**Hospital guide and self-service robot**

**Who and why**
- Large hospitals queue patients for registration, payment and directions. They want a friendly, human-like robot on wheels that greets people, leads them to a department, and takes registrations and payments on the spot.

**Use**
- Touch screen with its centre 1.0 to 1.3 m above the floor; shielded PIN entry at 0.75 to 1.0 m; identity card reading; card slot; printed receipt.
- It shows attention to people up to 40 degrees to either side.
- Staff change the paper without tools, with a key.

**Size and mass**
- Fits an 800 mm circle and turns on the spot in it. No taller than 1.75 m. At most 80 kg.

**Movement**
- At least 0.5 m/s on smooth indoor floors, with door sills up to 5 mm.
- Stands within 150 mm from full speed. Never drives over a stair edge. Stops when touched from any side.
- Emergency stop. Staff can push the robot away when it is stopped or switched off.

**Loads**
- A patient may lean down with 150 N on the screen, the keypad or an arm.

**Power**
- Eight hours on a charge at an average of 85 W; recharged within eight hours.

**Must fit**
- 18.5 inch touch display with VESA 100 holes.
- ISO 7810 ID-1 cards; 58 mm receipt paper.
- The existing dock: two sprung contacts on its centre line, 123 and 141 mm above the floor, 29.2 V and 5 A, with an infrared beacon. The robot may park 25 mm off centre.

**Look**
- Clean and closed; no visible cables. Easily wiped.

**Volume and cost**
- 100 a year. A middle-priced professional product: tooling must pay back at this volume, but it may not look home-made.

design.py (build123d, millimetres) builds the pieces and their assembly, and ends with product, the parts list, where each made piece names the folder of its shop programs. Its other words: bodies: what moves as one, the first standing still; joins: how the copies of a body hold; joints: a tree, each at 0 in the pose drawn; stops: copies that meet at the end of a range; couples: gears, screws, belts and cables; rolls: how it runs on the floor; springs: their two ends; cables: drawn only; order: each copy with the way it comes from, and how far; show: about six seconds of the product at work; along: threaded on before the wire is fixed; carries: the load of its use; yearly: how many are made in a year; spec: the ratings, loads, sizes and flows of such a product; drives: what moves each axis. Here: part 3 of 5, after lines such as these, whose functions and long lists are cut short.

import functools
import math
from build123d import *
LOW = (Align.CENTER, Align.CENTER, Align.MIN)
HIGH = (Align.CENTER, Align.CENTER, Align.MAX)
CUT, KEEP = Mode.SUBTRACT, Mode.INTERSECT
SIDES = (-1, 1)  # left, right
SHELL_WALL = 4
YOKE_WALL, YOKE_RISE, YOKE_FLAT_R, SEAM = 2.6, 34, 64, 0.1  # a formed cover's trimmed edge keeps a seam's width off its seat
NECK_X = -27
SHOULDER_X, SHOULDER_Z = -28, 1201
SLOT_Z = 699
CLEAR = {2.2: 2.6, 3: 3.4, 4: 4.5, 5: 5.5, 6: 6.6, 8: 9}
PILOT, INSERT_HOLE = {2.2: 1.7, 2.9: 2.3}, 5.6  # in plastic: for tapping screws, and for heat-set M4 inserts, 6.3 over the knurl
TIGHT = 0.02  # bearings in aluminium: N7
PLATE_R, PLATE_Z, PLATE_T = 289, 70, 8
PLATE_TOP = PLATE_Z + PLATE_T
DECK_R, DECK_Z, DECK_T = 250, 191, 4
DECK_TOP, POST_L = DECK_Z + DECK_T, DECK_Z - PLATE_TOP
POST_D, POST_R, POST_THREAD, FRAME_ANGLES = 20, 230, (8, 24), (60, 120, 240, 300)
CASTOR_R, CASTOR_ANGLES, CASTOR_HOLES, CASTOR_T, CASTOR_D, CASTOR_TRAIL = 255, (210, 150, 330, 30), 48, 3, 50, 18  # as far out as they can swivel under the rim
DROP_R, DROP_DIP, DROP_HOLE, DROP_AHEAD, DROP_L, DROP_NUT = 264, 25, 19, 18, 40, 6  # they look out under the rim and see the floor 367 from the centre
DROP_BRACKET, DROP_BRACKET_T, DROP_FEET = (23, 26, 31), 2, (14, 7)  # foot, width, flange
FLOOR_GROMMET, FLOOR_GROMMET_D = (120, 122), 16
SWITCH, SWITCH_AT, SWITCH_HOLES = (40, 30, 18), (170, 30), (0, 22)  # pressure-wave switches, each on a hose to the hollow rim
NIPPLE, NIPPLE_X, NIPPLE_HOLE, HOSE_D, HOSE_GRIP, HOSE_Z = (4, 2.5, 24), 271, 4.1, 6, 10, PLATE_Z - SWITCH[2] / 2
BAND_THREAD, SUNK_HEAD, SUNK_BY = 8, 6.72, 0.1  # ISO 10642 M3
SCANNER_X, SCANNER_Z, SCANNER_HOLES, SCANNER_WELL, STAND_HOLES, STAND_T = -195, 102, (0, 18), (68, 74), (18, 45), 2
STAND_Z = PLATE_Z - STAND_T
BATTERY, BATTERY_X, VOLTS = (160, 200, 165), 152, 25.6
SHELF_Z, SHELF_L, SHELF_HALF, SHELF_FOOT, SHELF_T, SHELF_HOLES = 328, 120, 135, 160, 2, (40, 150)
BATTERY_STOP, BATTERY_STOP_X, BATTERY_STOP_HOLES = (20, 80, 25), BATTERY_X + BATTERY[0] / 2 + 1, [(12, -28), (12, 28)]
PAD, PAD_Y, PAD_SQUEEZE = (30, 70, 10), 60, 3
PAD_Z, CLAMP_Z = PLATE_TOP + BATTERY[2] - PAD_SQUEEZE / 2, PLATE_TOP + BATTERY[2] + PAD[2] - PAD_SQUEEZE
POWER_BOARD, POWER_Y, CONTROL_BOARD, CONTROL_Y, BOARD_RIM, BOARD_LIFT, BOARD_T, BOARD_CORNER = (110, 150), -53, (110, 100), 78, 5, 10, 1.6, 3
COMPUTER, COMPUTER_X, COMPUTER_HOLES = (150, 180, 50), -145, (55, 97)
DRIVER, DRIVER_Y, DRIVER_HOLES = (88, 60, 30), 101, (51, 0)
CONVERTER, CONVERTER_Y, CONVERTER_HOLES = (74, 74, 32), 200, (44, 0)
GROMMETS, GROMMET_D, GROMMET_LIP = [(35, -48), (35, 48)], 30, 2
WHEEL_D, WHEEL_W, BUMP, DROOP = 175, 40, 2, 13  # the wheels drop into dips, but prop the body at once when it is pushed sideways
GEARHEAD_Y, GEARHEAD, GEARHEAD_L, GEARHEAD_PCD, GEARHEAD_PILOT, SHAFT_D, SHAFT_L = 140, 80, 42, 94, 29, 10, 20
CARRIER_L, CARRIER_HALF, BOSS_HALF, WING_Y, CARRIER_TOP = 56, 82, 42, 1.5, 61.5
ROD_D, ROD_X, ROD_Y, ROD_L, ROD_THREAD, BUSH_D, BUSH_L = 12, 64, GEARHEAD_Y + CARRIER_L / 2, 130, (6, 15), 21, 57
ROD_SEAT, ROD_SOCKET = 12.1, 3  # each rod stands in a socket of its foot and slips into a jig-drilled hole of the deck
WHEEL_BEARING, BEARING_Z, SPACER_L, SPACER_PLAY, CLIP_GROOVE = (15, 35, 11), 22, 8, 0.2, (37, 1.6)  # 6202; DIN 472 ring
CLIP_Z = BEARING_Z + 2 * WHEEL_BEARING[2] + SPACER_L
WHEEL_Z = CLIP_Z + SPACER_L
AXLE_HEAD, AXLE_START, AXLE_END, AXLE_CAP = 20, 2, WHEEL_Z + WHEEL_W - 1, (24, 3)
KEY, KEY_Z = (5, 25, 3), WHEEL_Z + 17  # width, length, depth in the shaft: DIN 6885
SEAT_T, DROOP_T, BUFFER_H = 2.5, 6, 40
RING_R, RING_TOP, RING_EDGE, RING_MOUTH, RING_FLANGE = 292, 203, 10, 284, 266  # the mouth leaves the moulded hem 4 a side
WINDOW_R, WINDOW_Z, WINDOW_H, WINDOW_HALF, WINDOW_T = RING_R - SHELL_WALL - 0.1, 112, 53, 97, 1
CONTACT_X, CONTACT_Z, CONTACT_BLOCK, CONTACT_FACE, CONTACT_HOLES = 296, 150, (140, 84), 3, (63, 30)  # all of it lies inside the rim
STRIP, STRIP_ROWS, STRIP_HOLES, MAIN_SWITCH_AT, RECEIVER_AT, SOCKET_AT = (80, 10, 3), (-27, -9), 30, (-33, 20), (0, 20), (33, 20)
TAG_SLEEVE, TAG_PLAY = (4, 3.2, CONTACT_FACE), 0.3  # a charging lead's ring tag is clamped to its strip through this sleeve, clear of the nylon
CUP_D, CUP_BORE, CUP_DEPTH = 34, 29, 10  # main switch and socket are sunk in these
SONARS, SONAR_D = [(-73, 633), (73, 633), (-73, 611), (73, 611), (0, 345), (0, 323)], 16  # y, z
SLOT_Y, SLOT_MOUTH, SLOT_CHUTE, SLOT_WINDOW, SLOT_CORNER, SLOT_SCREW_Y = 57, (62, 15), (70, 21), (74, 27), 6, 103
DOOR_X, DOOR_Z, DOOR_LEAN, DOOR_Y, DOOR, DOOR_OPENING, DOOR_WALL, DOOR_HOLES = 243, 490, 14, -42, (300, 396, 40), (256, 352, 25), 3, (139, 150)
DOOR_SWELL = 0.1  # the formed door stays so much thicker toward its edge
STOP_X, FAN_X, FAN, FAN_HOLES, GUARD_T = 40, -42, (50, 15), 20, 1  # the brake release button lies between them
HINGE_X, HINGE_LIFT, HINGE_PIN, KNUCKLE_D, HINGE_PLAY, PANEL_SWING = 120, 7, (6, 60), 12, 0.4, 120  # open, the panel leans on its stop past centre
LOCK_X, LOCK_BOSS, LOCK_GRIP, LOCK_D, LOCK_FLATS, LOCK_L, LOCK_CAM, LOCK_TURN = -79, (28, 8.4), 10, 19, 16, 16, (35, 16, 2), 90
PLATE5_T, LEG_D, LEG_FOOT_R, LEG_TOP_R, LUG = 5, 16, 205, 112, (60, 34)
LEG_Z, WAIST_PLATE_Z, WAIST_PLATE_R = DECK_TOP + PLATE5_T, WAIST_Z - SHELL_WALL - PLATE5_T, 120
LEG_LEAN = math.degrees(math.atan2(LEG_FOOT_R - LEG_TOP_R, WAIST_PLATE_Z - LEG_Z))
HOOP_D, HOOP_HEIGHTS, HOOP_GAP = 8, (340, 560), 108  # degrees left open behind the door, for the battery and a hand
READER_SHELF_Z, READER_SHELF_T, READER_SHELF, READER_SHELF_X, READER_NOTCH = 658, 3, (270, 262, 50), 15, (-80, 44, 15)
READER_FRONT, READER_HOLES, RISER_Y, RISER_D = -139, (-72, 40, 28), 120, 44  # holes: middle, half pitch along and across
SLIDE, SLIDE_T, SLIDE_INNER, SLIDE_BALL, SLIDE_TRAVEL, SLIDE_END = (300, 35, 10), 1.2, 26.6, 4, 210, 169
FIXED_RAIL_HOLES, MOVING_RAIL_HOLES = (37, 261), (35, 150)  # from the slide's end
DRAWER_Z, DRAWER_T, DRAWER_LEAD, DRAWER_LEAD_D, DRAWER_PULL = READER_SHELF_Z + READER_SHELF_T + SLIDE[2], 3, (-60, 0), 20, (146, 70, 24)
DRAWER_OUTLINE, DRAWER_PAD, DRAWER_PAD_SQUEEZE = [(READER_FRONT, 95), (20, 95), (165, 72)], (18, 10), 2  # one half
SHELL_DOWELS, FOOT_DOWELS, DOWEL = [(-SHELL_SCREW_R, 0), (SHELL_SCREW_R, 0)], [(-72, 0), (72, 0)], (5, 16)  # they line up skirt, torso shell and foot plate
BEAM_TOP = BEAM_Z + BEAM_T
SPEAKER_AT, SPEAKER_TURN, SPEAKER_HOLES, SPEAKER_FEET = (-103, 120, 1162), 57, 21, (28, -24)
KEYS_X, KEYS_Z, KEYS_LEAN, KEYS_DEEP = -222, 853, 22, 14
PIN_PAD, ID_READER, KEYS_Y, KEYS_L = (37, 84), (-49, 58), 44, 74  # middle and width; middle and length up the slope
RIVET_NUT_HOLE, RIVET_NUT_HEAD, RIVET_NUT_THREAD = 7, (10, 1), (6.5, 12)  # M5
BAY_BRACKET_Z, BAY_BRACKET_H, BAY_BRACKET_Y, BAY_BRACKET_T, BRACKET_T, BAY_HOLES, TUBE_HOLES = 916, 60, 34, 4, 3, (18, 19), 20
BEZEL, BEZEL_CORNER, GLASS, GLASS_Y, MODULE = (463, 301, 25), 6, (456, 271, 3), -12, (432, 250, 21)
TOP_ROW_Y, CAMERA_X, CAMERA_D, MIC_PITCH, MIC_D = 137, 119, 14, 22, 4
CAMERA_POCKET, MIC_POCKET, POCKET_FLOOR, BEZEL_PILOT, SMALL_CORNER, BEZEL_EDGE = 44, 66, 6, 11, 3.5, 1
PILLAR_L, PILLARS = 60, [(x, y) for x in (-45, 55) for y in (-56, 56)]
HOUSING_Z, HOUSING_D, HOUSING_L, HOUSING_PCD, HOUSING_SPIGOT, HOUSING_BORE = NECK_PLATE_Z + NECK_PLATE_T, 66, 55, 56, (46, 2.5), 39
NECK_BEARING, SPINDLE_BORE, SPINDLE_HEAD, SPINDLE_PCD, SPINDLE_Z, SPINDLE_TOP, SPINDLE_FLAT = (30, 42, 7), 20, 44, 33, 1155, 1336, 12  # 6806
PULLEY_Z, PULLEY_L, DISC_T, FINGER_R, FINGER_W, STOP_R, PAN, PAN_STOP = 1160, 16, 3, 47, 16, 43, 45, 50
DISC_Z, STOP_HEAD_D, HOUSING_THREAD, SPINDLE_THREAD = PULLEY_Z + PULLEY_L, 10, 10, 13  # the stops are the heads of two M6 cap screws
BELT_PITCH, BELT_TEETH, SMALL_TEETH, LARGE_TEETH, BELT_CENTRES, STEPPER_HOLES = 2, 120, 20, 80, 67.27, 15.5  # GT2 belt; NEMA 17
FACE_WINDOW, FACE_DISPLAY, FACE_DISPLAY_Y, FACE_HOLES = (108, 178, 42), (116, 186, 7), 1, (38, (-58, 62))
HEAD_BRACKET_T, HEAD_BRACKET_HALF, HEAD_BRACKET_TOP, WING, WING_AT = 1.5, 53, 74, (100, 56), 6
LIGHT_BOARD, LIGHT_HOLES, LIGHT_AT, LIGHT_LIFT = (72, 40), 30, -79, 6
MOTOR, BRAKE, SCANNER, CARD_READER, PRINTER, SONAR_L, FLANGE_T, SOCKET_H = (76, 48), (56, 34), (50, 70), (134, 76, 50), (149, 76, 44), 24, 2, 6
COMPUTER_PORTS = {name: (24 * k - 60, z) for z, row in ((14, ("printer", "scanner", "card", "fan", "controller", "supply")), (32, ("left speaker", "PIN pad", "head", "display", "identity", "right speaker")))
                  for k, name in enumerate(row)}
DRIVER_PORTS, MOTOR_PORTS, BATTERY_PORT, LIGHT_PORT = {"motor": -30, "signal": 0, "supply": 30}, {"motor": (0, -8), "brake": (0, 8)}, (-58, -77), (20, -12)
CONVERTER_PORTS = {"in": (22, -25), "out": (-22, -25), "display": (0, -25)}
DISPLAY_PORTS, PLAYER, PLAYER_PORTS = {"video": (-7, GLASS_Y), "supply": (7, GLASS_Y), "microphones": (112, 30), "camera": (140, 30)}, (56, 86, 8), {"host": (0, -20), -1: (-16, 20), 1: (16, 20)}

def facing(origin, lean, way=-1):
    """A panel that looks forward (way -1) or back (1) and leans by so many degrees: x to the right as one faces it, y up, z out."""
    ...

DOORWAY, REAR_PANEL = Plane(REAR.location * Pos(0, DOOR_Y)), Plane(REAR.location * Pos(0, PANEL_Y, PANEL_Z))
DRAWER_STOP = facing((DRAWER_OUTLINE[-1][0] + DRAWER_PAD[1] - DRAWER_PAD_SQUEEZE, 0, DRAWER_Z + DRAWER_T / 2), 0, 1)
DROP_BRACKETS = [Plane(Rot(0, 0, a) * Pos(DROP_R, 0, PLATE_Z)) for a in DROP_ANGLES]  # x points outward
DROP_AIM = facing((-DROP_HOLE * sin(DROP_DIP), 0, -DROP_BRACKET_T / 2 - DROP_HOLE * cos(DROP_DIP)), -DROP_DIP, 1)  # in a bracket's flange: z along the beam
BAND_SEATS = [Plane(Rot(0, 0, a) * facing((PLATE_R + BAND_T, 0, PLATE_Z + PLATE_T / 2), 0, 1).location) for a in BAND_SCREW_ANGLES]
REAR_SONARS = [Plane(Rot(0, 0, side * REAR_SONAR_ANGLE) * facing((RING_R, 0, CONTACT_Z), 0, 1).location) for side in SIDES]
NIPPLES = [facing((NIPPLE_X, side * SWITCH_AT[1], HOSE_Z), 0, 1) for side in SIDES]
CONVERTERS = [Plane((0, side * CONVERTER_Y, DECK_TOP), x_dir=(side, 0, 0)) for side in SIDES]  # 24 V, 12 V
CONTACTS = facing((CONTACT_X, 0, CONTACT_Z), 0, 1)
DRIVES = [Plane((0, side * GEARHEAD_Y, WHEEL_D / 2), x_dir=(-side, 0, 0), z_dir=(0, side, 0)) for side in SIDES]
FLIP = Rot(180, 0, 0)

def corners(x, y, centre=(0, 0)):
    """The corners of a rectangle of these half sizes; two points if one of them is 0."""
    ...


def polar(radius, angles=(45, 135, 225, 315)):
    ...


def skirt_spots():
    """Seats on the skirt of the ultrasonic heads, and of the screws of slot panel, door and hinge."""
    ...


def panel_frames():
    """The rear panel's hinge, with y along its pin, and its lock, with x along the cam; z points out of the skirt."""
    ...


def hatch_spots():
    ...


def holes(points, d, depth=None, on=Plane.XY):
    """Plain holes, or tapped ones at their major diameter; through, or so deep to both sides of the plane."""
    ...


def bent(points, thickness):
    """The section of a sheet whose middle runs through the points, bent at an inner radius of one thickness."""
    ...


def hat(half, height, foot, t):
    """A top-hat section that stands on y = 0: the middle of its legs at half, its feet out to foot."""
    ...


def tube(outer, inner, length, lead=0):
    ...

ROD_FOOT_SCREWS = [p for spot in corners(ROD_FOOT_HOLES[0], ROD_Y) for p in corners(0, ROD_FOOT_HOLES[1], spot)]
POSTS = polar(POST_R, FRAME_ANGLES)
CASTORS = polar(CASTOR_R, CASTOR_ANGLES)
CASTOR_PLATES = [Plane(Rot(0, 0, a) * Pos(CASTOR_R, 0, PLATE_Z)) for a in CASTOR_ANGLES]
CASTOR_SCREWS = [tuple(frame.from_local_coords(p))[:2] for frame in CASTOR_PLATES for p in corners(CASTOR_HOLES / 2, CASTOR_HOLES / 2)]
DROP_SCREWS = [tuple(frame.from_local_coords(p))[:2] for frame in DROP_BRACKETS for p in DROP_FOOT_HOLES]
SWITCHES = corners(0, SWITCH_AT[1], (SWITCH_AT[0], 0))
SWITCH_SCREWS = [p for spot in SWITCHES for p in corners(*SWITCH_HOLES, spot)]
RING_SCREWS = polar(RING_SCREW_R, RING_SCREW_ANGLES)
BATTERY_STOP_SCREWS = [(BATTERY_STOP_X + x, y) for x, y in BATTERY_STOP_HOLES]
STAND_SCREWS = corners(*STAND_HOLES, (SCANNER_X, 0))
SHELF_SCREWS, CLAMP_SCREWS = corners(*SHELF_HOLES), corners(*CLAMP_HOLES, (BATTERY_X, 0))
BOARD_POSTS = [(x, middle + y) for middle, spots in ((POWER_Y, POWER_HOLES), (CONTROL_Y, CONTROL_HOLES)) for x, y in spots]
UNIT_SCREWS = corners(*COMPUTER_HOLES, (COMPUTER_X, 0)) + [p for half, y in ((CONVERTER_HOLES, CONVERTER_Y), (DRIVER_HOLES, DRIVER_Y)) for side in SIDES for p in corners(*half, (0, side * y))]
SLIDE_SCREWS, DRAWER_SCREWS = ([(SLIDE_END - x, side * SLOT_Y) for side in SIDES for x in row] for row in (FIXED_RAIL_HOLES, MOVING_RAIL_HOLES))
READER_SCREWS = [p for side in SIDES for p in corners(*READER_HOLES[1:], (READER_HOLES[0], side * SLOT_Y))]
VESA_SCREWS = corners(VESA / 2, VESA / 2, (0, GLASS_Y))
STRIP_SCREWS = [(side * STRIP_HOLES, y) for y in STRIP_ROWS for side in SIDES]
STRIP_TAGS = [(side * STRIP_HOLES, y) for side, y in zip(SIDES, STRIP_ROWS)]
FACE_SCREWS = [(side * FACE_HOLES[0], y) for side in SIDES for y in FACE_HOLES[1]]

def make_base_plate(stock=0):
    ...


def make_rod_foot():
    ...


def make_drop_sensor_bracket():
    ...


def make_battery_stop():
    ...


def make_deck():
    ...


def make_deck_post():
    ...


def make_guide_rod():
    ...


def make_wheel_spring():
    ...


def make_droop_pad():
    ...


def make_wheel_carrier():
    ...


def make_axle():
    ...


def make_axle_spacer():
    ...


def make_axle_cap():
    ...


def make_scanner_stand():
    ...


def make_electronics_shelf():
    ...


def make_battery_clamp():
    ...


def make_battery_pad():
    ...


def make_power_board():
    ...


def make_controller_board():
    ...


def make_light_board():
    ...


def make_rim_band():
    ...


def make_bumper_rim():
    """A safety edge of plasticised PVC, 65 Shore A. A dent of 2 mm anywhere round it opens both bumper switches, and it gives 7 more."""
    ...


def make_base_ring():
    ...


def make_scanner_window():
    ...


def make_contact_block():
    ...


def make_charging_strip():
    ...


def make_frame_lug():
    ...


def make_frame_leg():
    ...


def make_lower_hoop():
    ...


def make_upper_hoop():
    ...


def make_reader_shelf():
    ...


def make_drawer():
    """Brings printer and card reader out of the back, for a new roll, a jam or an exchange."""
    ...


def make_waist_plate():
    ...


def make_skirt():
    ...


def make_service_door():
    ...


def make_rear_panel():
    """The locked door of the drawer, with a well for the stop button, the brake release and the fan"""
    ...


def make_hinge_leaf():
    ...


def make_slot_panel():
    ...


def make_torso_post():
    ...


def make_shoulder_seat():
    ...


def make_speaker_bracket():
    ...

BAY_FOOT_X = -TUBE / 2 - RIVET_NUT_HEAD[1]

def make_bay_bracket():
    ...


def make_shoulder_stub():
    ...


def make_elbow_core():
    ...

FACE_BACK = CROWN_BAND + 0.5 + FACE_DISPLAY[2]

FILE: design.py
# ------------------------------------------------------------------ standard parts
SCREWS = {"Castor screw": "ISO7380 M6x10", "Switch screw": "ISO4762 M4x8", "Drop bracket screw": "ISO4762 M4x8", "Gearmotor screw": "ISO4762 M6x55", "Wheel screw": "ISO7380 M6x16",
          "Rod foot screw": "ISO7380 M6x16", "Lower rod screw": "ISO7380 M6x16", "Post screw": "ISO4762 M8x25", "Lug screw": "ISO4762 M8x25", "Scanner screw": "ISO4762 M3x6",
          "Stand screw": "ISO4762 M4x10", "Battery stop screw": "ISO4762 M4x10", "Ring screw": "ISO4762 M4x12", "Strip screw": "ISO4762 M3x6", "Block screw": "ISO4762 M4x10", "Shelf screw": "ISO4762 M4x8",
          "Clamp screw": "ISO4762 M4x10", "Board screw": "ISO4762 M3x6", "Unit screw": "ISO4762 M4x8", "Reader screw": "ISO4762 M4x10", "Slide screw": "ISO7380 M4x10", "Drawer screw": "ISO7380 M4x10",
          "Slot panel screw": "TAPPING 2.2x9.5", "Fan screw": "ISO7380 M4x25", "Cover screw": "ISO7380 M4x10", "Waist screw": "ISO4762 M5x16", "Foot screw": "ISO4762 M5x10", "Speaker screw": "ISO4762 M3x6",
          "Speaker bracket screw": "ISO4762 M4x8", "Bay bracket screw": "ISO4762 M5x20", "Bay screw": "ISO7380 M4x10", "Keypad screw": "ISO4762 M3x10", "Display screw": "ISO4762 M4x12",
          "Screen back screw": "TAPPING 2.9x13", "Screen bracket screw": "ISO4762 M5x10", "Shoulder screw": "ISO4762 M8x25", "Wrist screw": "TAPPING 2.9x13", "Neck plate screw": "ISO4762 M5x10",
          "Housing screw": "ISO7380 M4x10", "Neck motor screw": "ISO4762 M3x6", "Collar screw": "ISO4762 M4x12", "Head screw": "ISO4762 M4x20", "Face screw": "ISO4762 M3x6",
          "Stop screw": "ISO4762 M6x12", "Light screw": "ISO4762 M3x6", "Crown screw": "TAPPING 2.9x9.5", "Yoke screw": "TAPPING 2.9x13"}
HEADS = {"ISO4762": {3: (5.5, 3), 4: (7, 4), 5: (8.5, 5), 6: (10, 6), 8: (13, 8)}, "ISO7380": {4: (7.6, 2.2), 6: (10.5, 3.3)},
         "TAPPING": {2.2: (4.2, 1.8), 2.9: (5.5, 2.4)}}


@functools.cache
def make_screw(name):
    standard, size = SCREWS[name].split()
    d, length = (float(v) for v in size.lstrip("M").split("x"))
    across, high = HEADS[standard][d]
    tip = (0.1 * d, 0.8 * d) if standard == "TAPPING" else (0.4 * d, 0.1 * d)
    with BuildPart() as screw:
        with BuildSketch(Plane.XZ):
            with BuildLine():
                side = 0.9 * high if standard == "ISO4762" else 0.15 * high if standard == "ISO7380" else 0.5 * high
                top = (0.45 * across if standard == "ISO4762" else 0.28 * across, high)
                Polyline(top, (0, high), (0, -length), (tip[0], -length), (d / 2, tip[1] - length), (d / 2, 0), (across / 2, 0), (across / 2, side))
                RadiusArc((across / 2, side), top, -across / 2)
            make_face()
        revolve(axis=Axis.Z)
        with BuildSketch(Plane.XY.offset(high)):
            RegularPolygon((0.4 if standard == "ISO4762" else 0.3) * d, 6, major_radius=False)
        extrude(amount=-high / 2, mode=CUT)
    return screw.part


def make_band_screw():
    d, length = 3, 10
    with BuildPart() as screw:
        Cylinder(d / 2, length, align=HIGH)
        chamfer(screw.faces().sort_by(Axis.Z)[0].edges(), d / 10)
        Cone(d / 2, SUNK_HEAD / 2, (SUNK_HEAD - d) / 2, align=HIGH)
        with BuildSketch():
            RegularPolygon(1, 6, major_radius=False)
        extrude(amount=-1.1, mode=CUT)
    return screw.part


def hexagon(flats, bore, high):
    with BuildPart() as nut:
        with BuildSketch():
            RegularPolygon(flats / 2, 6, major_radius=False)
            Circle(bore / 2, mode=CUT)
        extrude(amount=high)
    return nut.part


def make_lock_nut(flats, bore, thread, high):
    with BuildPart() as nut:
        add(hexagon(flats, bore, thread))
        add(tube(0.9 * flats, bore, high))
    return nut.part


def make_insert():  # without the knurl, which melts 0.35 a side into the nylon
    with BuildPart() as insert:
        Cylinder(INSERT_HOLE / 2 + TIGHT, SHELL_WALL, align=HIGH)
        Hole(4 / 2)
    return insert.part


def make_rivet_nut():  # without the bulge that setting gives it
    with BuildPart() as nut:
        Cylinder(RIVET_NUT_HEAD[0] / 2, RIVET_NUT_HEAD[1], align=LOW)
        Cylinder(RIVET_NUT_HOLE / 2, RIVET_NUT_THREAD[1], align=HIGH)
        Hole(5 / 2)
        Hole(5.6 / 2, RIVET_NUT_THREAD[0])
    return nut.part


def make_pin(d, length):
    with BuildPart() as pin:
        Cylinder(d / 2, length, align=LOW)
        chamfer(pin.edges().filter_by(GeomType.CIRCLE), d / 10)
    return pin.part


def make_set_screw(d, length):
    with BuildPart() as screw:
        Cylinder(d / 2, length, align=HIGH)
        with BuildSketch():
            RegularPolygon(d / 4, 6, major_radius=False)
        extrude(amount=-length / 2, mode=CUT)
    return screw.part


def make_key():
    with BuildPart() as key:
        with BuildSketch():
            SlotOverall(KEY[1], KEY[0])
        extrude(amount=KEY[0])
    return key.part


def make_circlip(outer, inner, gap):
    with BuildPart() as clip:
        with BuildSketch():
            Circle(outer / 2)
            Circle(inner / 2, mode=CUT)
            Rectangle(outer, gap, align=(Align.MIN, Align.CENTER), mode=CUT)
        extrude(amount=1.5)
    return clip.part


def make_bump_stop():
    with BuildPart() as buffer:
        Cylinder(15, BUFFER_H, align=LOW)
        Cylinder(8 / 2, 20, align=HIGH)
    return buffer.part


def make_drawer_pad():
    with BuildPart() as pad:
        Cylinder(DRAWER_PAD[0] / 2, DRAWER_PAD[1], align=HIGH)
        fillet(pad.faces().sort_by(Axis.Z)[0].edges(), 3)
    return pad.part


def make_grommet(hole, panel):
    with BuildPart() as grommet:
        Cylinder(hole / 2 + GROMMET_LIP, 1.5, align=LOW)
        Cylinder(hole / 2 - 0.05, panel + 1, align=HIGH)
        with Locations((0, 0, -panel - 0.1)):  # barb
            Cone(hole / 2 - 0.2, hole / 2 + 0.4, 3, align=HIGH)
        Hole(hole / 2 - 1.2)
    return grommet.part


def make_neck_pillar():
    with BuildPart() as pillar:
        with BuildSketch():
            RegularPolygon(4, 6, major_radius=False)
        extrude(amount=PILLAR_L)
        Cylinder(2.5, 8, align=HIGH)
        holes([(0, 0)], 5, 10, Plane.XY.offset(PILLAR_L))
    return pillar.part


# ------------------------------------------------------------------ bought units: running gear
def sockets(points, on, size=(11, 8)):
    """Keyed socket housings that stand on a face of a unit."""
    with BuildPart() as housings:
        with Locations(on):
            with Locations(*points):
                Box(*size, SOCKET_H, align=LOW)
            with Locations(*[(x, y, SOCKET_H) for x, y in points]):
                Box(size[0] - 2, size[1] - 2, 1, align=HIGH, mode=CUT)
    return housings.part


MOTOR_PORT = Plane((0, BRAKE[0] / 2 - 1, -GEARHEAD_L - MOTOR[1] - BRAKE[1] / 2), x_dir=(1, 0, 0), z_dir=(0, 1, 0))


def make_gearmotor():
    with BuildPart() as case:
        with BuildSketch():
            RectangleRounded(GEARHEAD, GEARHEAD, 5)
        extrude(amount=-GEARHEAD_L)
        Cylinder(GEARHEAD_PILOT / 2 - 0.02, 1.5, align=LOW)
        for z, (d, length) in ((GEARHEAD_L, MOTOR), (GEARHEAD_L + MOTOR[1], BRAKE)):  # motor; brake and encoder
            with Locations((0, 0, -z)):
                Cylinder(d / 2, length, align=HIGH)
        holes(polar(GEARHEAD_PCD / 2), CLEAR[6])
        Hole(SHAFT_D / 2 + 0.02, 12)
        add(sockets(list(MOTOR_PORTS.values()), MOTOR_PORT, (14, 12)))
    return case.part


def make_gearmotor_shaft():
    with BuildPart() as shaft:
        with Locations((0, 0, SHAFT_L)):
            Cylinder(SHAFT_D / 2 - 0.01, SHAFT_L + 11.9, align=HIGH)
        chamfer(shaft.faces().sort_by(Axis.Z)[-1].edges(), 0.5)
        with Locations((SHAFT_D / 2 - 1, 0, 3)):
            Box(2.2, 2.98, 12, align=(Align.MIN, Align.CENTER, Align.MIN))
    return shaft.part


def make_wheel_hub():
    with BuildPart() as hub:
        Cylinder(WHEEL_D / 2 - 12, WHEEL_W, align=LOW)
        for z in (-1, WHEEL_W - 16):
            with Locations((0, 0, z)):
                add(tube(WHEEL_D - 34, 36, 17), mode=CUT)
        holes(polar(44, range(30, 360, 60)), 26)
        Hole(WHEEL_BEARING[0] / 2 + 0.01)
        Box(WHEEL_BEARING[0] / 2 + 2.3, KEY[0], 3 * WHEEL_W, align=(Align.MIN, Align.CENTER, Align.CENTER), mode=CUT)
    return hub.part


def make_tyre():
    with BuildPart() as tyre:
        Cylinder(WHEEL_D / 2, WHEEL_W, align=LOW)
        fillet(tyre.edges().filter_by(GeomType.CIRCLE), 6)
        Hole(WHEEL_D / 2 - 12)
    return tyre.part


CASTOR_AXLE = Plane((CASTOR_TRAIL, 0, CASTOR_D / 2 - PLATE_Z), z_dir=(0, 1, 0))


def make_castor_plate():
    with BuildPart() as plate:
        with BuildSketch():
            RectangleRounded(CASTOR_HOLES + 12, CASTOR_HOLES + 12, 5)
        extrude(amount=-CASTOR_T)
        holes(corners(CASTOR_HOLES / 2, CASTOR_HOLES / 2), 6.2)
        Cylinder(18, 5.9, align=HIGH)  # upper race
        Cylinder(4, 14, align=HIGH)  # king pin, riveted under the fork
        with Locations((0, 0, -12.1)):
            Cylinder(5.8, 1.9, align=HIGH)
    return plate.part


def make_castor_fork():
    with BuildPart() as fork:
        extrude(Plane.YZ * bent([(-13.5, -60), (-13.5, -11), (13.5, -11), (13.5, -60)], 2), amount=CASTOR_D, both=True)
        with BuildSketch(Plane.XZ):
            Polygon((-20, -10), (-20, -18), (CASTOR_TRAIL - 5, -52), (CASTOR_TRAIL + 8, -52), (CASTOR_TRAIL + 8, -42), (20, -10), align=None)
        extrude(amount=20, both=True, mode=KEEP)
        with Locations((0, 0, -10)):
            Cylinder(20, 4, align=LOW)  # lower race
        Hole(4.05, 13)
        with Locations(CASTOR_AXLE):
            Cylinder(3, 37)
    return fork.part


def make_castor_wheel():
    with BuildPart() as wheel:
        with Locations(CASTOR_AXLE):
            Cylinder(CASTOR_D / 2, 20)
        fillet(wheel.edges().filter_by(GeomType.CIRCLE), 3)
        with Locations(CASTOR_AXLE):
            Cylinder(7.4, 24.6)
            Hole(3.05)
    return wheel.part


# ------------------------------------------------------------------ bought units: drawer slides and lock
BALL_ROWS = corners((SLIDE[1] + SLIDE_INNER - 2 * SLIDE_T) / 4, 0, (0, 5.8))


def slide_rail(width, web, lip, length, screws):
    """A channel with a ball track in each flange. It ends at x = 0; its back lies at the height of web and its edges at that of lip."""
    with BuildPart() as rail:
        with BuildSketch(Plane.YZ):
            with Locations((0, (web + lip) / 2)):
                Rectangle(width, abs(lip - web))
                with Locations((0, math.copysign(SLIDE_T, lip - web))):
                    Rectangle(width - 2 * SLIDE_T, abs(lip - web), mode=CUT)
            with Locations(*BALL_ROWS):
                Circle(SLIDE_BALL / 2 + 0.05, mode=CUT)
        extrude(amount=-length)
        holes([(-x, 0) for x in screws], 4.3)
    return rail.part


def make_fixed_rail():
    with BuildPart() as rail:
        add(slide_rail(SLIDE[1], 0, SLIDE[2] - 0.8, SLIDE[0], FIXED_RAIL_HOLES))
        with BuildSketch(Plane.YZ.offset(-5)):
            with Locations(*[(y + math.copysign(0.08, y), z) for y, z in BALL_ROWS]):
                Circle(SLIDE_BALL / 2 + 0.02)
        extrude(amount=-SLIDE[0] / 4)
        with Locations((-SLIDE[0], 0)):  # end stop
            Box(3, SLIDE[1] / 3, SLIDE[2] - 0.3, align=(Align.MIN, Align.CENTER, Align.MIN))
    return rail.part


def make_moving_rail():
    return slide_rail(SLIDE_INNER, SLIDE[2], 3.2, SLIDE[0] - 3, MOVING_RAIL_HOLES)

def lock_section(play=0):
    with BuildSketch() as barrel:
        Circle((LOCK_D + play) / 2)
        Rectangle(2 * LOCK_D, LOCK_FLATS + play, mode=KEEP)
    return barrel.sketch


def make_lock_barrel():
    with BuildPart() as barrel:
        extrude(lock_section(), amount=-LOCK_L)
        Cylinder(11.5, 2.5, align=LOW)
        chamfer(barrel.edges().group_by(Axis.Z)[-1], 1)
        Hole(6.55)
    return barrel.part


def make_lock_plug():
    reach, width, thick = LOCK_CAM
    with BuildPart() as plug:
        with BuildSketch(Plane.XY.offset(-LOCK_L - 0.2)):
            with Locations(((reach - width / 2) / 2, 0)):
                SlotOverall(reach + width / 2, width)
        extrude(amount=-thick)
        with Locations((0, 0, 2.5)):
            Cylinder(6.5, LOCK_L + 3, align=HIGH)
            Box(2.3, 7.8, LOCK_L, align=HIGH, mode=CUT)  # keyway
        with BuildSketch(Plane.XY.offset(-LOCK_L - 1)):  # the cam's screw
            RegularPolygon(4, 6, major_radius=False)
        extrude(amount=-4.7)
    return plug.part


# ------------------------------------------------------------------ bought units: neck drive
PITCH_R = [teeth * BELT_PITCH / (2 * math.pi) for teeth in (LARGE_TEETH, SMALL_TEETH)]
BELT_LAND, BELT_BACK, BELT_TOOTH, BELT_W, PULLEY_HUB = 0.26, 0.38, 0.7, 6, 7
BELT_SLANT = math.asin((PITCH_R[0] - PITCH_R[1]) / BELT_CENTRES)


def on_belt(s, out):
    """The point so far along the belt, clockwise from where it leaves the large pulley, and so far outside its pitch line."""
    large, small = PITCH_R
    run, a = BELT_CENTRES * math.cos(BELT_SLANT), BELT_SLANT
    wrap = small * (math.pi - 2 * a)
    if s < run:
        return (large + out) * math.sin(a) + s * math.cos(a), (large + out) * math.cos(a) - s * math.sin(a)
    if s < run + wrap:
        t = math.pi / 2 - a - (s - run) / small
        return BELT_CENTRES + (small + out) * math.cos(t), (small + out) * math.sin(t)
    if s < 2 * run + wrap:
        x, y = on_belt(2 * run + wrap - s, out)
        return x, -y
    t = a - math.pi / 2 - (s - 2 * run - wrap) / large
    return (large + out) * math.cos(t), (large + out) * math.sin(t)


def make_neck_belt():
    tooth = [(-0.55, 0), (-0.3, BELT_TOOTH), (0.3, BELT_TOOTH), (0.55, 0)]
    with BuildPart() as belt:
        with BuildSketch():
            top, end = on_belt(0, BELT_BACK), on_belt(BELT_CENTRES * math.cos(BELT_SLANT), BELT_BACK)
            with BuildLine():
                Line(top, end)
                ThreePointArc(end, (BELT_CENTRES + PITCH_R[1] + BELT_BACK, 0), (end[0], -end[1]))
                Line((end[0], -end[1]), (top[0], -top[1]))
                ThreePointArc((top[0], -top[1]), (-PITCH_R[0] - BELT_BACK, 0), top)
            make_face()
            Polygon(*[on_belt((k + 0.5) * BELT_PITCH + s, -BELT_LAND - depth) for k in range(BELT_TEETH) for s, depth in tooth][::-1], align=None, mode=CUT)
        extrude(amount=BELT_W, dir=(0, 0, 1))
    return belt.part


def make_pulley(teeth, bore, hub, screw):
    tips, large = teeth * BELT_PITCH / (2 * math.pi) - BELT_LAND, teeth == LARGE_TEETH
    x, y = on_belt((BELT_TEETH - 10.5 if large else 35.5) * BELT_PITCH, 0)  # a tooth of the belt that lies in one of its grooves
    with BuildPart() as pulley:
        with BuildSketch(Plane.XY.offset(PULLEY_HUB)):
            Circle(tips)
            with PolarLocations(tips, teeth, math.degrees(math.atan2(y, x if large else x - BELT_CENTRES))):
                Rectangle(2 * BELT_TOOTH + 0.1, 1.2, mode=CUT)
        extrude(amount=PULLEY_L - PULLEY_HUB)
        with Locations((0, 0, PULLEY_HUB), (0, 0, PULLEY_L - 1)):
            Cylinder(tips + 1.9, 1, align=LOW)
        Cylinder(hub / 2, PULLEY_HUB, align=LOW)
        Hole(bore / 2 + 0.01)
        holes([(0, PULLEY_HUB / 2)], screw, hub / 2, Plane.YZ.offset(hub / 2))
    return pulley.part


STEPPER, STEPPER_SHAFT, STEPPER_FLAT = (42.3, 40), (5, 24), 2
STEPPER_PORT = Plane((STEPPER[0] / 2, 0, STEPPER[1] - 6), x_dir=(0, 1, 0), z_dir=(1, 0, 0))


def make_neck_motor():
    with BuildPart() as motor:
        Box(STEPPER[0], *STEPPER, align=LOW)
        chamfer(motor.edges().filter_by(Axis.Z), 4.5)
        Cylinder(11, 2, align=HIGH)
        Hole(STEPPER_SHAFT[0] / 2 + 0.03, 8)
        holes(corners(STEPPER_HOLES, STEPPER_HOLES), 3, 4.5)
        add(sockets([(0, 0)], STEPPER_PORT, (14, 7)))
    return motor.part


def make_neck_motor_shaft():
    with BuildPart() as shaft:
        with Locations((0, 0, -STEPPER_SHAFT[1])):
            Cylinder(STEPPER_SHAFT[0] / 2, STEPPER_SHAFT[1] + 7.9, align=LOW)
        with Locations((STEPPER_FLAT, 0, -STEPPER_SHAFT[1])):
            Box(2, 5, 15, align=(Align.MIN, Align.CENTER, Align.MIN), mode=CUT)
    return shaft.part


# ------------------------------------------------------------------ bought units: electrics
def make_barrel_sensor(d, length):
    with BuildPart() as sensor:
        Cylinder(d / 2, length, align=LOW)
        chamfer(sensor.edges().filter_by(GeomType.CIRCLE), 0.6)
    return sensor.part


SWITCH_PORT = facing((-SWITCH[0] / 2, 0, SWITCH[2] / 2), 0)
HOSE_L = NIPPLE_X + HOSE_GRIP - SWITCH_AT[0] - SWITCH[0] / 2


def make_bumper_switch():
    with BuildPart() as switch:
        add(cased_unit(SWITCH, SWITCH_HOLES, [(0, 0)], SWITCH_PORT))
        with Locations(SWITCH_PORT.offset(-SWITCH[0])):
            Cylinder(NIPPLE[0] / 2, HOSE_GRIP, align=HIGH)
            Hole(NIPPLE[1] / 2, HOSE_GRIP)
    return switch.part


def make_scanner():
    with BuildPart() as scanner:
        Box(SCANNER[0], SCANNER[0], 34, align=LOW)
        fillet(scanner.edges().filter_by(Axis.Z), 4)
        Cylinder(SCANNER[0] / 2 - 3, SCANNER[1], align=LOW)
        chamfer(scanner.faces().sort_by(Axis.Z)[-1].edges(), 3)
        holes(corners(*SCANNER_HOLES), 3, 6)
        add(sockets([(0, 12)], Plane.YZ.offset(SCANNER[0] / 2)))
    return scanner.part


def make_battery():
    with BuildPart() as battery:
        Box(*BATTERY, align=LOW)
        fillet(battery.edges().filter_by(Axis.Z), 6)
        extrude(Pos(0, 0, BATTERY[2]) * (Plane.XZ * hat(50, 5, 70, 1)), amount=12, both=True)  # carrying strap
        add(sockets([BATTERY_PORT], Plane.XY.offset(BATTERY[2]), (14, 22)))
    return battery.part


def cased_unit(size, screws, ports, face=None, fins=0):
    """An electronic unit in a case with a mounting flange."""
    with BuildPart() as unit:
        Box(*size, align=LOW)
        Box(*(max(side, 2 * screw + 10) for side, screw in zip(size, screws)), FLANGE_T, align=LOW)
        holes(corners(*screws), CLEAR[4])
        if fins:
            with Locations((0, 0, size[2])):
                with GridLocations(0, size[1] / fins, 1, fins - 1):
                    Box(size[0], size[1] / fins / 2, 8, align=HIGH, mode=CUT)
        add(sockets(ports, face or Plane.XY.offset(size[2])))
    return unit.part


COMPUTER_FACE = Plane.YZ.offset(COMPUTER[0] / 2)


def make_computer():
    return cased_unit(COMPUTER, COMPUTER_HOLES, list(COMPUTER_PORTS.values()), COMPUTER_FACE, 14)


def make_wheel_driver():
    return cased_unit(DRIVER, DRIVER_HOLES, [(x, 0) for x in DRIVER_PORTS.values()])


def make_converter():
    return cased_unit(CONVERTER, CONVERTER_HOLES, list(CONVERTER_PORTS.values()))


def make_printer_converter():
    return cased_unit(CONVERTER, CONVERTER_HOLES, [CONVERTER_PORTS["in"], CONVERTER_PORTS["out"]])


def make_main_switch():
    with BuildPart() as body:
        Cylinder(13, 2.2, align=LOW)
        Cylinder(11.4, 17, align=HIGH)
        with BuildSketch(Plane.XZ):  # sprung wings
            Polygon((-12.1, -CONTACT_FACE), (-11, -12), (11, -12), (12.1, -CONTACT_FACE), align=None)
        extrude(amount=2.5, both=True)
        Sphere(9.7, mode=CUT)
        with Locations(*[(0, y, -17) for y in (-3.5, 3.5)]):
            Box(6.3, 0.8, 8, align=HIGH)
    return body.part


def make_main_switch_rocker():
    with BuildPart() as rocker:
        Sphere(9.65)
        split(bisect_by=Plane.XY.offset(-5))
        split(bisect_by=Plane.XY.rotated((10, 0, 0)).offset(4), keep=Keep.BOTTOM)
    return rocker.part


def make_charging_socket():
    with BuildPart() as socket:
        Cylinder(8, 11.5, align=LOW)
        Cylinder(9.5, 2.5, align=HIGH)
        Cylinder(8, 7.5, align=HIGH)
        holes([(0, 0)], 13.2, 10.5, Plane.XY.offset(11.5))
        with Locations(*corners(3.8, 0)):
            Cylinder(1, 22)
    return socket.part


def make_stop_button():
    with BuildPart() as body:
        Cylinder(14.75, 11, align=LOW)
        Cylinder(11, 13, align=HIGH)
        holes([(0, 0)], 18.1, 7, Plane.XY.offset(11))
    return body.part


def make_stop_button_head():
    with BuildPart() as head:
        with Locations((0, 0, 20)):
            Cylinder(20, 19, align=LOW)
        fillet(head.faces().sort_by(Axis.Z)[-1].edges(), 9.5)
        with Locations((0, 0, 9)):
            Cylinder(9, 12, align=LOW)
    return head.part


def make_stop_button_contacts():
    with BuildPart() as contacts:
        with Locations((0, 0, -13)):
            Box(29.5, 29.5, 6, align=HIGH)
        with Locations((0, 0, -19)):
            Box(19.7, 38, 28, align=HIGH)
    return contacts.part


RELEASE_L, RELEASE_TRAVEL = 33, 2.5


def make_release_button():
    with BuildPart() as body:
        Cylinder(9, 2, align=LOW)
        chamfer(body.edges().sort_by(Axis.Z)[-1], 0.8)
        Cylinder(8, 15, align=HIGH)
        Cylinder(7, RELEASE_L - 7, align=HIGH)
        with GridLocations(4, 0, 3, 1):
            Box(0.5, 2.8, RELEASE_L, align=HIGH)
        Hole(6.1, RELEASE_TRAVEL + 0.6)
    return body.part


def make_release_button_head():
    with BuildPart() as head:
        with Locations((0, 0, -0.5)):
            Cylinder(6, 2.8, align=LOW)
    return head.part


def make_fan():
    with BuildPart() as fan:
        with BuildSketch():
            RectangleRounded(FAN[0], FAN[0], 4)
            Circle(FAN[0] / 2 - 1.4, mode=CUT)
            Circle(12.5)
        extrude(amount=-FAN[1])
        with BuildSketch(Plane.XY.offset(-FAN[1])):  # struts
            with PolarLocations(18, 3, 270):
                Rectangle(13, 3)
        extrude(amount=2.2)
        with PolarLocations(17, 7):
            with Locations(Location((0, 0, -6), (35, 0, 0))):
                Box(10.4, 9, 0.8)
        holes(corners(FAN_HOLES, FAN_HOLES), 4.3)
    return fan.part


def make_fan_guard():
    with BuildPart() as guard:
        with BuildSketch():
            for radius in (24, 17.5, 11):
                Circle(radius)
                Circle(radius - 1.6, mode=CUT)
            with PolarLocations(18, 4, 45):
                Rectangle(16, 1.6)
            with Locations(*corners(FAN_HOLES, FAN_HOLES)):
                Circle(4)
        extrude(amount=GUARD_T)
        holes(corners(FAN_HOLES, FAN_HOLES), 4.3)
    return guard.part


def make_sonar():
    with BuildPart() as sonar:
        Cylinder(SONAR_D / 2 - 0.1, SONAR_L, align=HIGH)
        with BuildSketch(Plane.XZ):  # sprung wings
            Polygon((-SONAR_D / 2 - 0.6, -SHELL_WALL - 0.6), (-7, -14), (7, -14), (SONAR_D / 2 + 0.6, -SHELL_WALL - 0.6), align=None)
        extrude(amount=1.5, both=True)
        Cylinder(SONAR_D / 2 + 1, 1.2, align=LOW)
        holes([(0, 0)], SONAR_D - 2, 3, Plane.XY.offset(1.2))
    return sonar.part


def slot_unit(size, roll=0):
    """A unit on the drawer: its mouth at x = 0, its foot on z = 0."""
    with BuildPart() as unit:
        Box(*size, align=(Align.MIN, Align.CENTER, Align.MIN))
        with Locations((0, 0, SLOT_Z - DRAWER_Z - DRAWER_T)):
            Box(40, 64, 8, mode=CUT)
        if roll:
            with Locations(Location((size[0] - roll / 2, 0, size[2] + 4), (90, 0, 0))):
                Cylinder(roll / 2, 58)
        holes(corners(*READER_HOLES[1:], (READER_HOLES[0] - READER_FRONT, 0)), 4, 9)
        add(sockets([(-10, 12), (10, 12)] if roll else [(0, 12)], Plane.YZ.offset(size[0])))
    return unit.part


def make_card_reader():
    return slot_unit(CARD_READER)


def make_printer():
    return slot_unit(PRINTER, 60)


def deck_unit(width, keys):
    with BuildPart() as unit:
        with BuildSketch():
            RectangleRounded(width, KEYS_L, 3)
        extrude(amount=-KEYS_DEEP)
        with BuildSketch():
            if keys:
                with GridLocations(19, 16.5, 4, 4):
                    RectangleRounded(15, 12, 1.5)
            else:
                RectangleRounded(width - 6, KEYS_L - 6, 2)
        extrude(amount=1.5)
        holes(corners(width / 2 - 9, 0), 3, 8, Plane.XY.offset(-KEYS_DEEP))
    return unit.part


def make_pin_pad():
    return deck_unit(PIN_PAD[1], True)


def make_identity_reader():
    return deck_unit(ID_READER[1], False)


def make_speaker():
    with BuildPart() as speaker:
        with BuildSketch():
            RectangleRounded(52, 52, 5)
        extrude(amount=2)
        Cone(16, 23.5, 18, align=HIGH)
        with Locations((0, 0, -18)):
            Cylinder(20, 14, align=HIGH)
        with Locations((0, 0, 2)):
            Cone(7, 21, 11, align=HIGH, mode=CUT)
        holes(corners(SPEAKER_HOLES, SPEAKER_HOLES), CLEAR[3])
    return speaker.part


def make_display_glass():
    with BuildPart() as glass:
        with BuildSketch():
            with Locations((0, GLASS_Y)):
                RectangleRounded(*GLASS[:2], 3.5)
        extrude(amount=-GLASS[2])
    return glass.part


def make_display():
    back = Plane.XY.offset(-MODULE[2])
    with BuildPart() as display:
        with BuildSketch(back):
            with Locations((0, GLASS_Y)):
                RectangleRounded(*MODULE[:2], 6)
        extrude(amount=MODULE[2] - GLASS[2])
        holes(VESA_SCREWS, 4, 8, back)
        add(sockets([(x, -y) for x, y in DISPLAY_PORTS.values()], Plane(back.location * FLIP)))
    return display.part


def make_camera():
    with BuildPart() as camera:
        with Locations((0, -6, -POCKET_FLOOR)):
            Box(CAMERA_POCKET - 8, 26, 5, align=HIGH)
        with Locations((0, 0, -0.5)):
            Cylinder(CAMERA_D / 2 - 0.1, POCKET_FLOOR, align=HIGH)
    return camera.part


def make_microphones():
    with BuildPart() as strip:
        with Locations((0, -6, -POCKET_FLOOR)):
            Box(MIC_POCKET - 8, 26, 5, align=HIGH)
    return strip.part


def make_face_display():
    back = Plane.XY.offset(-FACE_BACK)
    with BuildPart() as display:
        with BuildSketch(back):
            with Locations((0, FACE_DISPLAY_Y)):
                RectangleRounded(*FACE_DISPLAY[:2], 44)
        extrude(amount=FACE_DISPLAY[2])
        with Locations(back):
            Box(*PLAYER, align=HIGH)
        holes(FACE_SCREWS, 3, 5, back)
        add(sockets([(x, -y) for x, y in PLAYER_PORTS.values()], Plane(back.offset(-PLAYER[2]).location * FLIP)))
    return display.part


# ------------------------------------------------------------------ assembly
def at(points, z=0, frame=Plane.XY, turn=Pos()):
    return [frame.location * Pos(x, y, z) * turn for x, y in points]


def each(frames, *place):
    return [frame.location * p for frame in frames for p in place]


NECK, STEPPER_AT = Plane((NECK_X, 0, 0)), Plane((NECK_X + BELT_CENTRES, 0, 0))
BOARD_Z, CUPS = SHELF_Z + BOARD_LIFT, CONTACTS.offset(-CUP_DEPTH)
HINGE, LOCK = panel_frames()
UPRIGHT = Rot(-90, 0, 0)  # on a drive unit: z up
SEATS_AT = [Pos(side * ROD_X, CARRIER_TOP, CARRIER_L / 2) * UPRIGHT for side in SIDES]
BEARINGS_AT = [Pos(0, 0, BEARING_Z + k * (WHEEL_BEARING[2] + SPACER_L)) for k in (0, 1)]
NECK_BEARINGS_Z = (HOUSING_Z - HOUSING_SPIGOT[1], HOUSING_Z + HOUSING_L - NECK_BEARING[2])
READERS = [Plane((READER_FRONT, side * SLOT_Y, DRAWER_Z + DRAWER_T)) for side in SIDES]
SLIDES = at(corners(0, SLOT_Y, (SLIDE_END, 0)), DRAWER_Z - SLIDE[2])
RODS_AT = [Location((p.position.X, p.position.Y, PLATE_Z), (0, 0, 180 * (p.position.X < 0))) for p in each(DRIVES, *SEATS_AT)]
STUBS = [Plane((SHOULDER_X, 0, SHOULDER_Z), x_dir=(side, 0, 0)) for side in SIDES]
POST_FRONT = facing((BAY_FOOT_X, 0, BAY_BRACKET_Z), 0)
DROP_AIMS = [Plane(p) for p in each(DROP_BRACKETS, DROP_AIM.location)]
HOME_Z, HOME_L = DISC_Z + DISC_T + 1, 30
LIGHT_Z = LIGHT_LIFT - HEAD_BRACKET_T
BLOCK_INSERT_Z = math.sqrt(RING_R ** 2 - (CONTACT_HOLES[0] + INSERT_HOLE / 2) ** 2) - CONTACT_X
COVER_SEATS = [*skirt_spots()[2], *skirt_spots()[3], *hatch_spots()]  # door, hinge, hatch
COVER_HEADS = [seat.offset(DOOR_WALL + SEAM + DOOR_SWELL * (k < len(skirt_spots()[2]))) for k, seat in enumerate(COVER_SEATS)]

if __name__ == "__main__":
    sonars, slot_screws = skirt_spots()[:2]
    screw = make_screw
    post, rod, spring, pad, carrier, axle, spacer = make_deck_post(), make_guide_rod(), make_wheel_spring(), make_droop_pad(), make_wheel_carrier(), make_axle(), make_axle_spacer()
    lug, leg, torso_post, speaker_bracket, strip, light = make_frame_lug(), make_frame_leg(), make_torso_post(), make_speaker_bracket(), make_charging_strip(), make_light_board()
    castor_plate, castor_fork, castor_wheel, bay_bracket, tag_sleeve = make_castor_plate(), make_castor_fork(), make_castor_wheel(), make_bay_bracket(), tube(*TAG_SLEEVE)
    gearmotor, gearmotor_shaft, hub, tyre, key = make_gearmotor(), make_gearmotor_shaft(), make_wheel_hub(), make_tyre(), make_key()
    wheel_outer, wheel_inner, wheel_clip = tube(WHEEL_BEARING[1], 21.5, WHEEL_BEARING[2], 0.3), tube(21.4, WHEEL_BEARING[0], WHEEL_BEARING[2], 0.3), make_circlip(CLIP_GROOVE[0], 30.2, 7)
    neck_outer, neck_inner = tube(NECK_BEARING[1], 34.3, NECK_BEARING[2], 0.3), tube(34.2, NECK_BEARING[0], NECK_BEARING[2], 0.3)
    bush, seat, cap, waist_washer = tube(BUSH_D, ROD_D + 0.04, BUSH_L, 0.4), tube(24, 13, SEAT_T), make_axle_cap(), tube(10, 5.3, 1)
    grommet, floor_grommet, riser_grommet = make_grommet(GROMMET_D, DECK_T), make_grommet(FLOOR_GROMMET_D, PLATE_T), make_grommet(RISER_D, PLATE5_T)
    rod_foot, bump_stop, battery_pad, drop_bracket, band_screw = make_rod_foot(), make_bump_stop(), make_battery_pad(), make_drop_sensor_bracket(), make_band_screw()
    bumper_switch, nipple, hose, fixed_rail, moving_rail = make_bumper_switch(), tube(*NIPPLE), tube(HOSE_D, NIPPLE[0] - 0.08, HOSE_L), make_fixed_rail(), make_moving_rail()
    drop_sensor, drop_nut, driver, sonar, speaker = make_barrel_sensor(12, DROP_L), hexagon(18, 12, DROP_NUT), make_wheel_driver(), make_sonar(), make_speaker()
    board_post, light_post, lock_nut, neck_pillar = tube(4.2, 3, BOARD_LIFT), tube(4.2, 3, LIGHT_LIFT), make_lock_nut(7, 4, 3.2, 5), make_neck_pillar()
    rivet_nut, insert, dowel, stop_nut = make_rivet_nut(), make_insert(), make_pin(*DOWEL), make_lock_nut(10, 6, 5.2, 7)
    shoulder_seat, stub, elbow_core = make_shoulder_seat(), make_shoulder_stub(), make_elbow_core()
    assembly = Compound(children=[
        Pos(0, 0, PLATE_Z) * make_base_plate(),  # Base plate-1
        *[p * castor_plate for p in each(CASTOR_PLATES, Pos())],  # Castor plate
        *[p * castor_fork for p in at(CASTORS, PLATE_Z)],  # Castor fork
        *[p * castor_wheel for p in at(CASTORS, PLATE_Z)],  # Castor wheel
        *[p * screw("Castor screw") for p in at(CASTOR_SCREWS, PLATE_Z - CASTOR_T, turn=FLIP)],  # Castor screw
        *[p * floor_grommet for p in at(corners(*FLOOR_GROMMET), PLATE_TOP)],  # Bumper lead grommet
        *[p * drop_bracket for p in each(DROP_BRACKETS, Pos())],  # Drop sensor bracket
        *[p * screw("Drop bracket screw") for p in at(DROP_SCREWS, PLATE_Z - DROP_BRACKET_T, turn=FLIP)],  # Drop bracket screw
        *[p * drop_sensor for p in each(DROP_AIMS, Pos(0, 0, DROP_AHEAD) * FLIP)],  # Drop sensor
        *[p * drop_nut for p in each(DROP_AIMS, Pos(0, 0, DROP_BRACKET_T / 2), Pos(0, 0, -DROP_BRACKET_T / 2) * FLIP)],  # Drop sensor nut
        Pos() * make_rim_band(),  # Rim band-1
        *[p * band_screw for p in each(BAND_SEATS, Pos(0, 0, -SUNK_BY))],  # Band screw
        Pos() * make_bumper_rim(),  # Bumper rim-1
        *[p * nipple for p in each(NIPPLES, Pos())],  # Hose nipple
        *[p * hose for p in each(NIPPLES, Pos(0, 0, HOSE_GRIP - HOSE_L))],  # Bumper hose
        *[p * bumper_switch for p in at(SWITCHES, PLATE_Z, turn=FLIP)],  # Bumper switch
        *[p * screw("Switch screw") for p in at(SWITCH_SCREWS, PLATE_Z - FLANGE_T, turn=FLIP)],  # Switch screw
        *[p * carrier for p in each(DRIVES, Pos())],  # Wheel carrier
        *[p * wheel_outer for p in each(DRIVES, *BEARINGS_AT)],  # Wheel bearing outer ring
        *[p * wheel_inner for p in each(DRIVES, *BEARINGS_AT)],  # Wheel bearing inner ring
        *[p * spacer for p in each(DRIVES, *[b * Pos(0, 0, WHEEL_BEARING[2]) for b in BEARINGS_AT])],  # Axle spacer
        *[p * wheel_clip for p in each(DRIVES, Pos(0, 0, CLIP_Z))],  # Bore circlip
        *[p * axle for p in each(DRIVES, Pos())],  # Axle
        *[p * key for p in each(DRIVES, Pos(WHEEL_BEARING[0] / 2 - KEY[2], 0, KEY_Z) * Rot(0, 90, 0))],  # Wheel key
        *[p * hub for p in each(DRIVES, Pos(0, 0, WHEEL_Z))],  # Wheel hub
        *[p * tyre for p in each(DRIVES, Pos(0, 0, WHEEL_Z))],  # Tyre
        *[p * cap for p in each(DRIVES, Pos(0, 0, WHEEL_Z + WHEEL_W))],  # Axle cap
        *[p * screw("Wheel screw") for p in each(DRIVES, Pos(0, 0, WHEEL_Z + WHEEL_W + AXLE_CAP[1]))],  # Wheel screw
        *[p * gearmotor for p in each(DRIVES, Pos())],  # Gearmotor
        *[p * gearmotor_shaft for p in each(DRIVES, Pos())],  # Gearmotor shaft
        *[p * screw("Gearmotor screw") for p in each(DRIVES, *at(polar(GEARHEAD_PCD / 2), -GEARHEAD_L, turn=FLIP))],  # Gearmotor screw
        *[p * bush for p in each(DRIVES, *[s * Pos(0, 0, -BUSH_L) for s in SEATS_AT])],  # Ball bush
        *[p * seat for p in each(DRIVES, *SEATS_AT)],  # Spring seat
        *[p * spring for p in each(DRIVES, *[s * Pos(0, 0, SEAT_T) for s in SEATS_AT])],  # Wheel spring
        *[p * bump_stop for p in each(DRIVES, Pos(0, CARRIER_TOP, CARRIER_L / 2) * UPRIGHT)],  # Bump stop
        *[p * Pos(-ROD_X, 0, -PLATE_T) * rod_foot for p in RODS_AT],  # Rod foot
        *[p * screw("Rod foot screw") for p in at(ROD_FOOT_SCREWS, PLATE_Z - PLATE_T, turn=FLIP)],  # Rod foot screw
        *[p * Pos(0, 0, -ROD_SOCKET) * rod for p in RODS_AT],  # Guide rod
        *[p * pad for p in RODS_AT],  # Droop pad
        *[p * Pos(0, 0, -PLATE_T) * FLIP * screw("Lower rod screw") for p in RODS_AT],  # Lower rod screw
        *[p * post for p in at(POSTS, PLATE_TOP)],  # Deck post
        *[p * screw("Post screw") for p in at(POSTS, PLATE_Z, turn=FLIP)],  # Post screw
        Pos(SCANNER_X, 0, STAND_Z) * make_scanner_stand(),  # Scanner stand-1
        Pos(SCANNER_X, 0, SCANNER_Z) * make_scanner(),  # Laser scanner-1
        *[p * screw("Scanner screw") for p in at(corners(*SCANNER_HOLES, (SCANNER_X, 0)), SCANNER_Z - STAND_T, turn=FLIP)],  # Scanner screw
        *[p * screw("Stand screw") for p in at(STAND_SCREWS, STAND_Z, turn=FLIP)],  # Stand screw
        Pos(BATTERY_STOP_X, 0, PLATE_TOP) * make_battery_stop(),  # Battery stop-1
        *[p * screw("Battery stop screw") for p in at(BATTERY_STOP_SCREWS, PLATE_TOP + STAND_T)],  # Battery stop screw
        Pos() * make_base_ring(),  # Base ring-1
        Location((0, 0, WINDOW_Z), (0, 0, 180 - WINDOW_HALF)) * make_scanner_window(),  # Scanner window-1
        *[p * screw("Ring screw") for p in at(RING_SCREWS, PLATE_TOP + SHELL_WALL)],  # Ring screw
        *[p * insert for p in at(corners(*CONTACT_HOLES), BLOCK_INSERT_Z, CONTACTS)],  # Block insert
        CONTACTS.location * make_contact_block(),  # Contact block-1
        *[p * strip for p in at([(0, y) for y in STRIP_ROWS], 0, CONTACTS)],  # Charging strip
        *[p * tag_sleeve for p in at(STRIP_TAGS, -CONTACT_FACE, CONTACTS)],  # Tag sleeve
        *[p * screw("Strip screw") for p in at(STRIP_SCREWS, -CONTACT_FACE, CONTACTS, FLIP)],  # Strip screw
        CUPS.location * Pos(*MAIN_SWITCH_AT) * make_main_switch(),  # Main switch-1
        CUPS.location * Pos(*MAIN_SWITCH_AT) * make_main_switch_rocker(),  # Main switch rocker-1
        CUPS.location * Pos(*SOCKET_AT, -CONTACT_FACE) * make_charging_socket(),  # Charging socket-1
        CUPS.location * Pos(*SOCKET_AT) * hexagon(18, 16, 2),  # Charging socket nut-1
        CONTACTS.location * Pos(*RECEIVER_AT) * sonar,  # Dock receiver-1
        *[p * screw("Block screw") for p in at(corners(*CONTACT_HOLES), -6, CONTACTS)],  # Block screw
        Pos(0, 0, DECK_Z) * make_deck(),  # Deck-1
        *[p * grommet for p in at(GROMMETS, DECK_TOP)],  # Grommet
        Pos(BATTERY_X, 0, PLATE_TOP) * make_battery(),  # Battery-1
        *[p * battery_pad for p in at(corners(0, PAD_Y, (BATTERY_X, 0)), PAD_Z)],  # Battery pad
        Pos(BATTERY_X, 0, DECK_TOP) * make_battery_clamp(),  # Battery clamp-1
        *[p * screw("Clamp screw") for p in at(CLAMP_SCREWS, DECK_TOP + SHELF_T)],  # Clamp screw
        Pos(0, 0, DECK_TOP) * make_electronics_shelf(),  # Electronics shelf-1
        *[p * screw("Shelf screw") for p in at(SHELF_SCREWS, DECK_TOP + SHELF_T)],  # Shelf screw
        *[p * board_post for p in at(BOARD_POSTS, SHELF_Z)],  # Board standoff
        Pos(0, POWER_Y, BOARD_Z) * make_power_board(),  # Power board-1
        Pos(0, CONTROL_Y, BOARD_Z) * make_controller_board(),  # Controller board-1
        *[p * screw("Board screw") for p in at(BOARD_POSTS, BOARD_Z + BOARD_T)],  # Board screw
        Pos(COMPUTER_X, 0, DECK_TOP) * make_computer(),  # Computer-1
        CONVERTERS[0].location * make_printer_converter(),  # Printer converter-1
        CONVERTERS[1].location * make_converter(),  # Converter-1
        *[p * driver for p in at(corners(0, DRIVER_Y), DECK_TOP)],  # Wheel driver
        *[p * screw("Unit screw") for p in at(UNIT_SCREWS, DECK_TOP + FLANGE_T)],  # Unit screw
        *[Location((0, 0, DECK_TOP), (0, 0, a)) * lug for a in FRAME_ANGLES],  # Frame lug
        *[Rot(0, 0, a) * Location((LEG_FOOT_R, 0, LEG_Z), (0, -LEG_LEAN, 0)) * leg for a in FRAME_ANGLES],  # Frame leg
        Location((0, 0, HOOP_HEIGHTS[0]), (0, 0, HOOP_GAP / 2)) * make_lower_hoop(),  # Lower hoop-1
        Location((0, 0, HOOP_HEIGHTS[1]), (0, 0, HOOP_GAP / 2)) * make_upper_hoop(),  # Upper hoop-1

        Pos(0, 0, READER_SHELF_Z) * make_reader_shelf(),  # Reader shelf-1
        Pos(0, 0, WAIST_PLATE_Z) * make_waist_plate(),  # Waist plate-1
        *[p * dowel for p in at(SHELL_DOWELS + FOOT_DOWELS, WAIST_PLATE_Z)],  # Waist dowel
        *[Pos(0, 0, z) * riser_grommet for z in (WAIST_PLATE_Z + PLATE5_T, BEAM_TOP)],  # Riser grommet
        *[p * screw("Lug screw") for p in at(POSTS, LEG_Z)],  # Lug screw
        *[p * fixed_rail for p in SLIDES],  # Slide fixed rail
        *[p * screw("Slide screw") for p in at(SLIDE_SCREWS, DRAWER_Z - SLIDE[2] + SLIDE_T)],  # Slide screw
        *[p * moving_rail for p in SLIDES],  # Slide moving rail
        Pos(0, 0, DRAWER_Z) * make_drawer(),  # Drawer-1
        *[p * screw("Drawer screw") for p in at(DRAWER_SCREWS, DRAWER_Z - SLIDE_T, turn=FLIP)],  # Drawer screw
        *[p * lock_nut for p in at(DRAWER_SCREWS, DRAWER_Z + DRAWER_T)],  # Drawer nut
        Pos(*DRAWER_LEAD, DRAWER_Z + DRAWER_T) * make_grommet(DRAWER_LEAD_D, DRAWER_T),  # Drawer grommet-1
        READERS[0].location * make_printer(),  # Receipt printer-1
        READERS[1].location * make_card_reader(),  # Card reader-1
        *[p * screw("Reader screw") for p in at(READER_SCREWS, DRAWER_Z, turn=FLIP)],  # Reader screw
        Pos() * make_skirt(),  # Skirt-1
        Pos() * make_slot_panel(),  # Slot panel-1
        *[p * screw("Slot panel screw") for p in each(slot_screws, Pos(0, 0, -SHELL_WALL - 0.03) * FLIP)],  # Slot panel screw
        *[p * sonar for p in each(sonars + REAR_SONARS, Pos(0, 0, 2 * SEAM))],  # Ultrasonic sensor
        DOORWAY.location * make_service_door(),  # Service door-1
        *[p * insert for p in each(COVER_SEATS, Pos())],  # Cover insert
        *[p * screw("Cover screw") for p in each(COVER_HEADS, Pos())],  # Cover screw
        REAR_PANEL.location * make_rear_panel(),  # Rear panel-1
        HINGE.location * make_hinge_leaf(),  # Hinge leaf-1
        HINGE.location * Pos(0, -HINGE_PIN[1] / 2) * UPRIGHT * make_pin(*HINGE_PIN),  # Hinge pin-1
        LOCK.location * make_lock_barrel(),  # Cam lock barrel-1
        LOCK.location * make_lock_plug(),  # Cam lock plug-1
        LOCK.location * Pos(0, 0, -LOCK_GRIP) * FLIP * hexagon(22, LOCK_D, 3),  # Cam lock nut-1
        DRAWER_STOP.location * make_drawer_pad(),  # Drawer pad-1
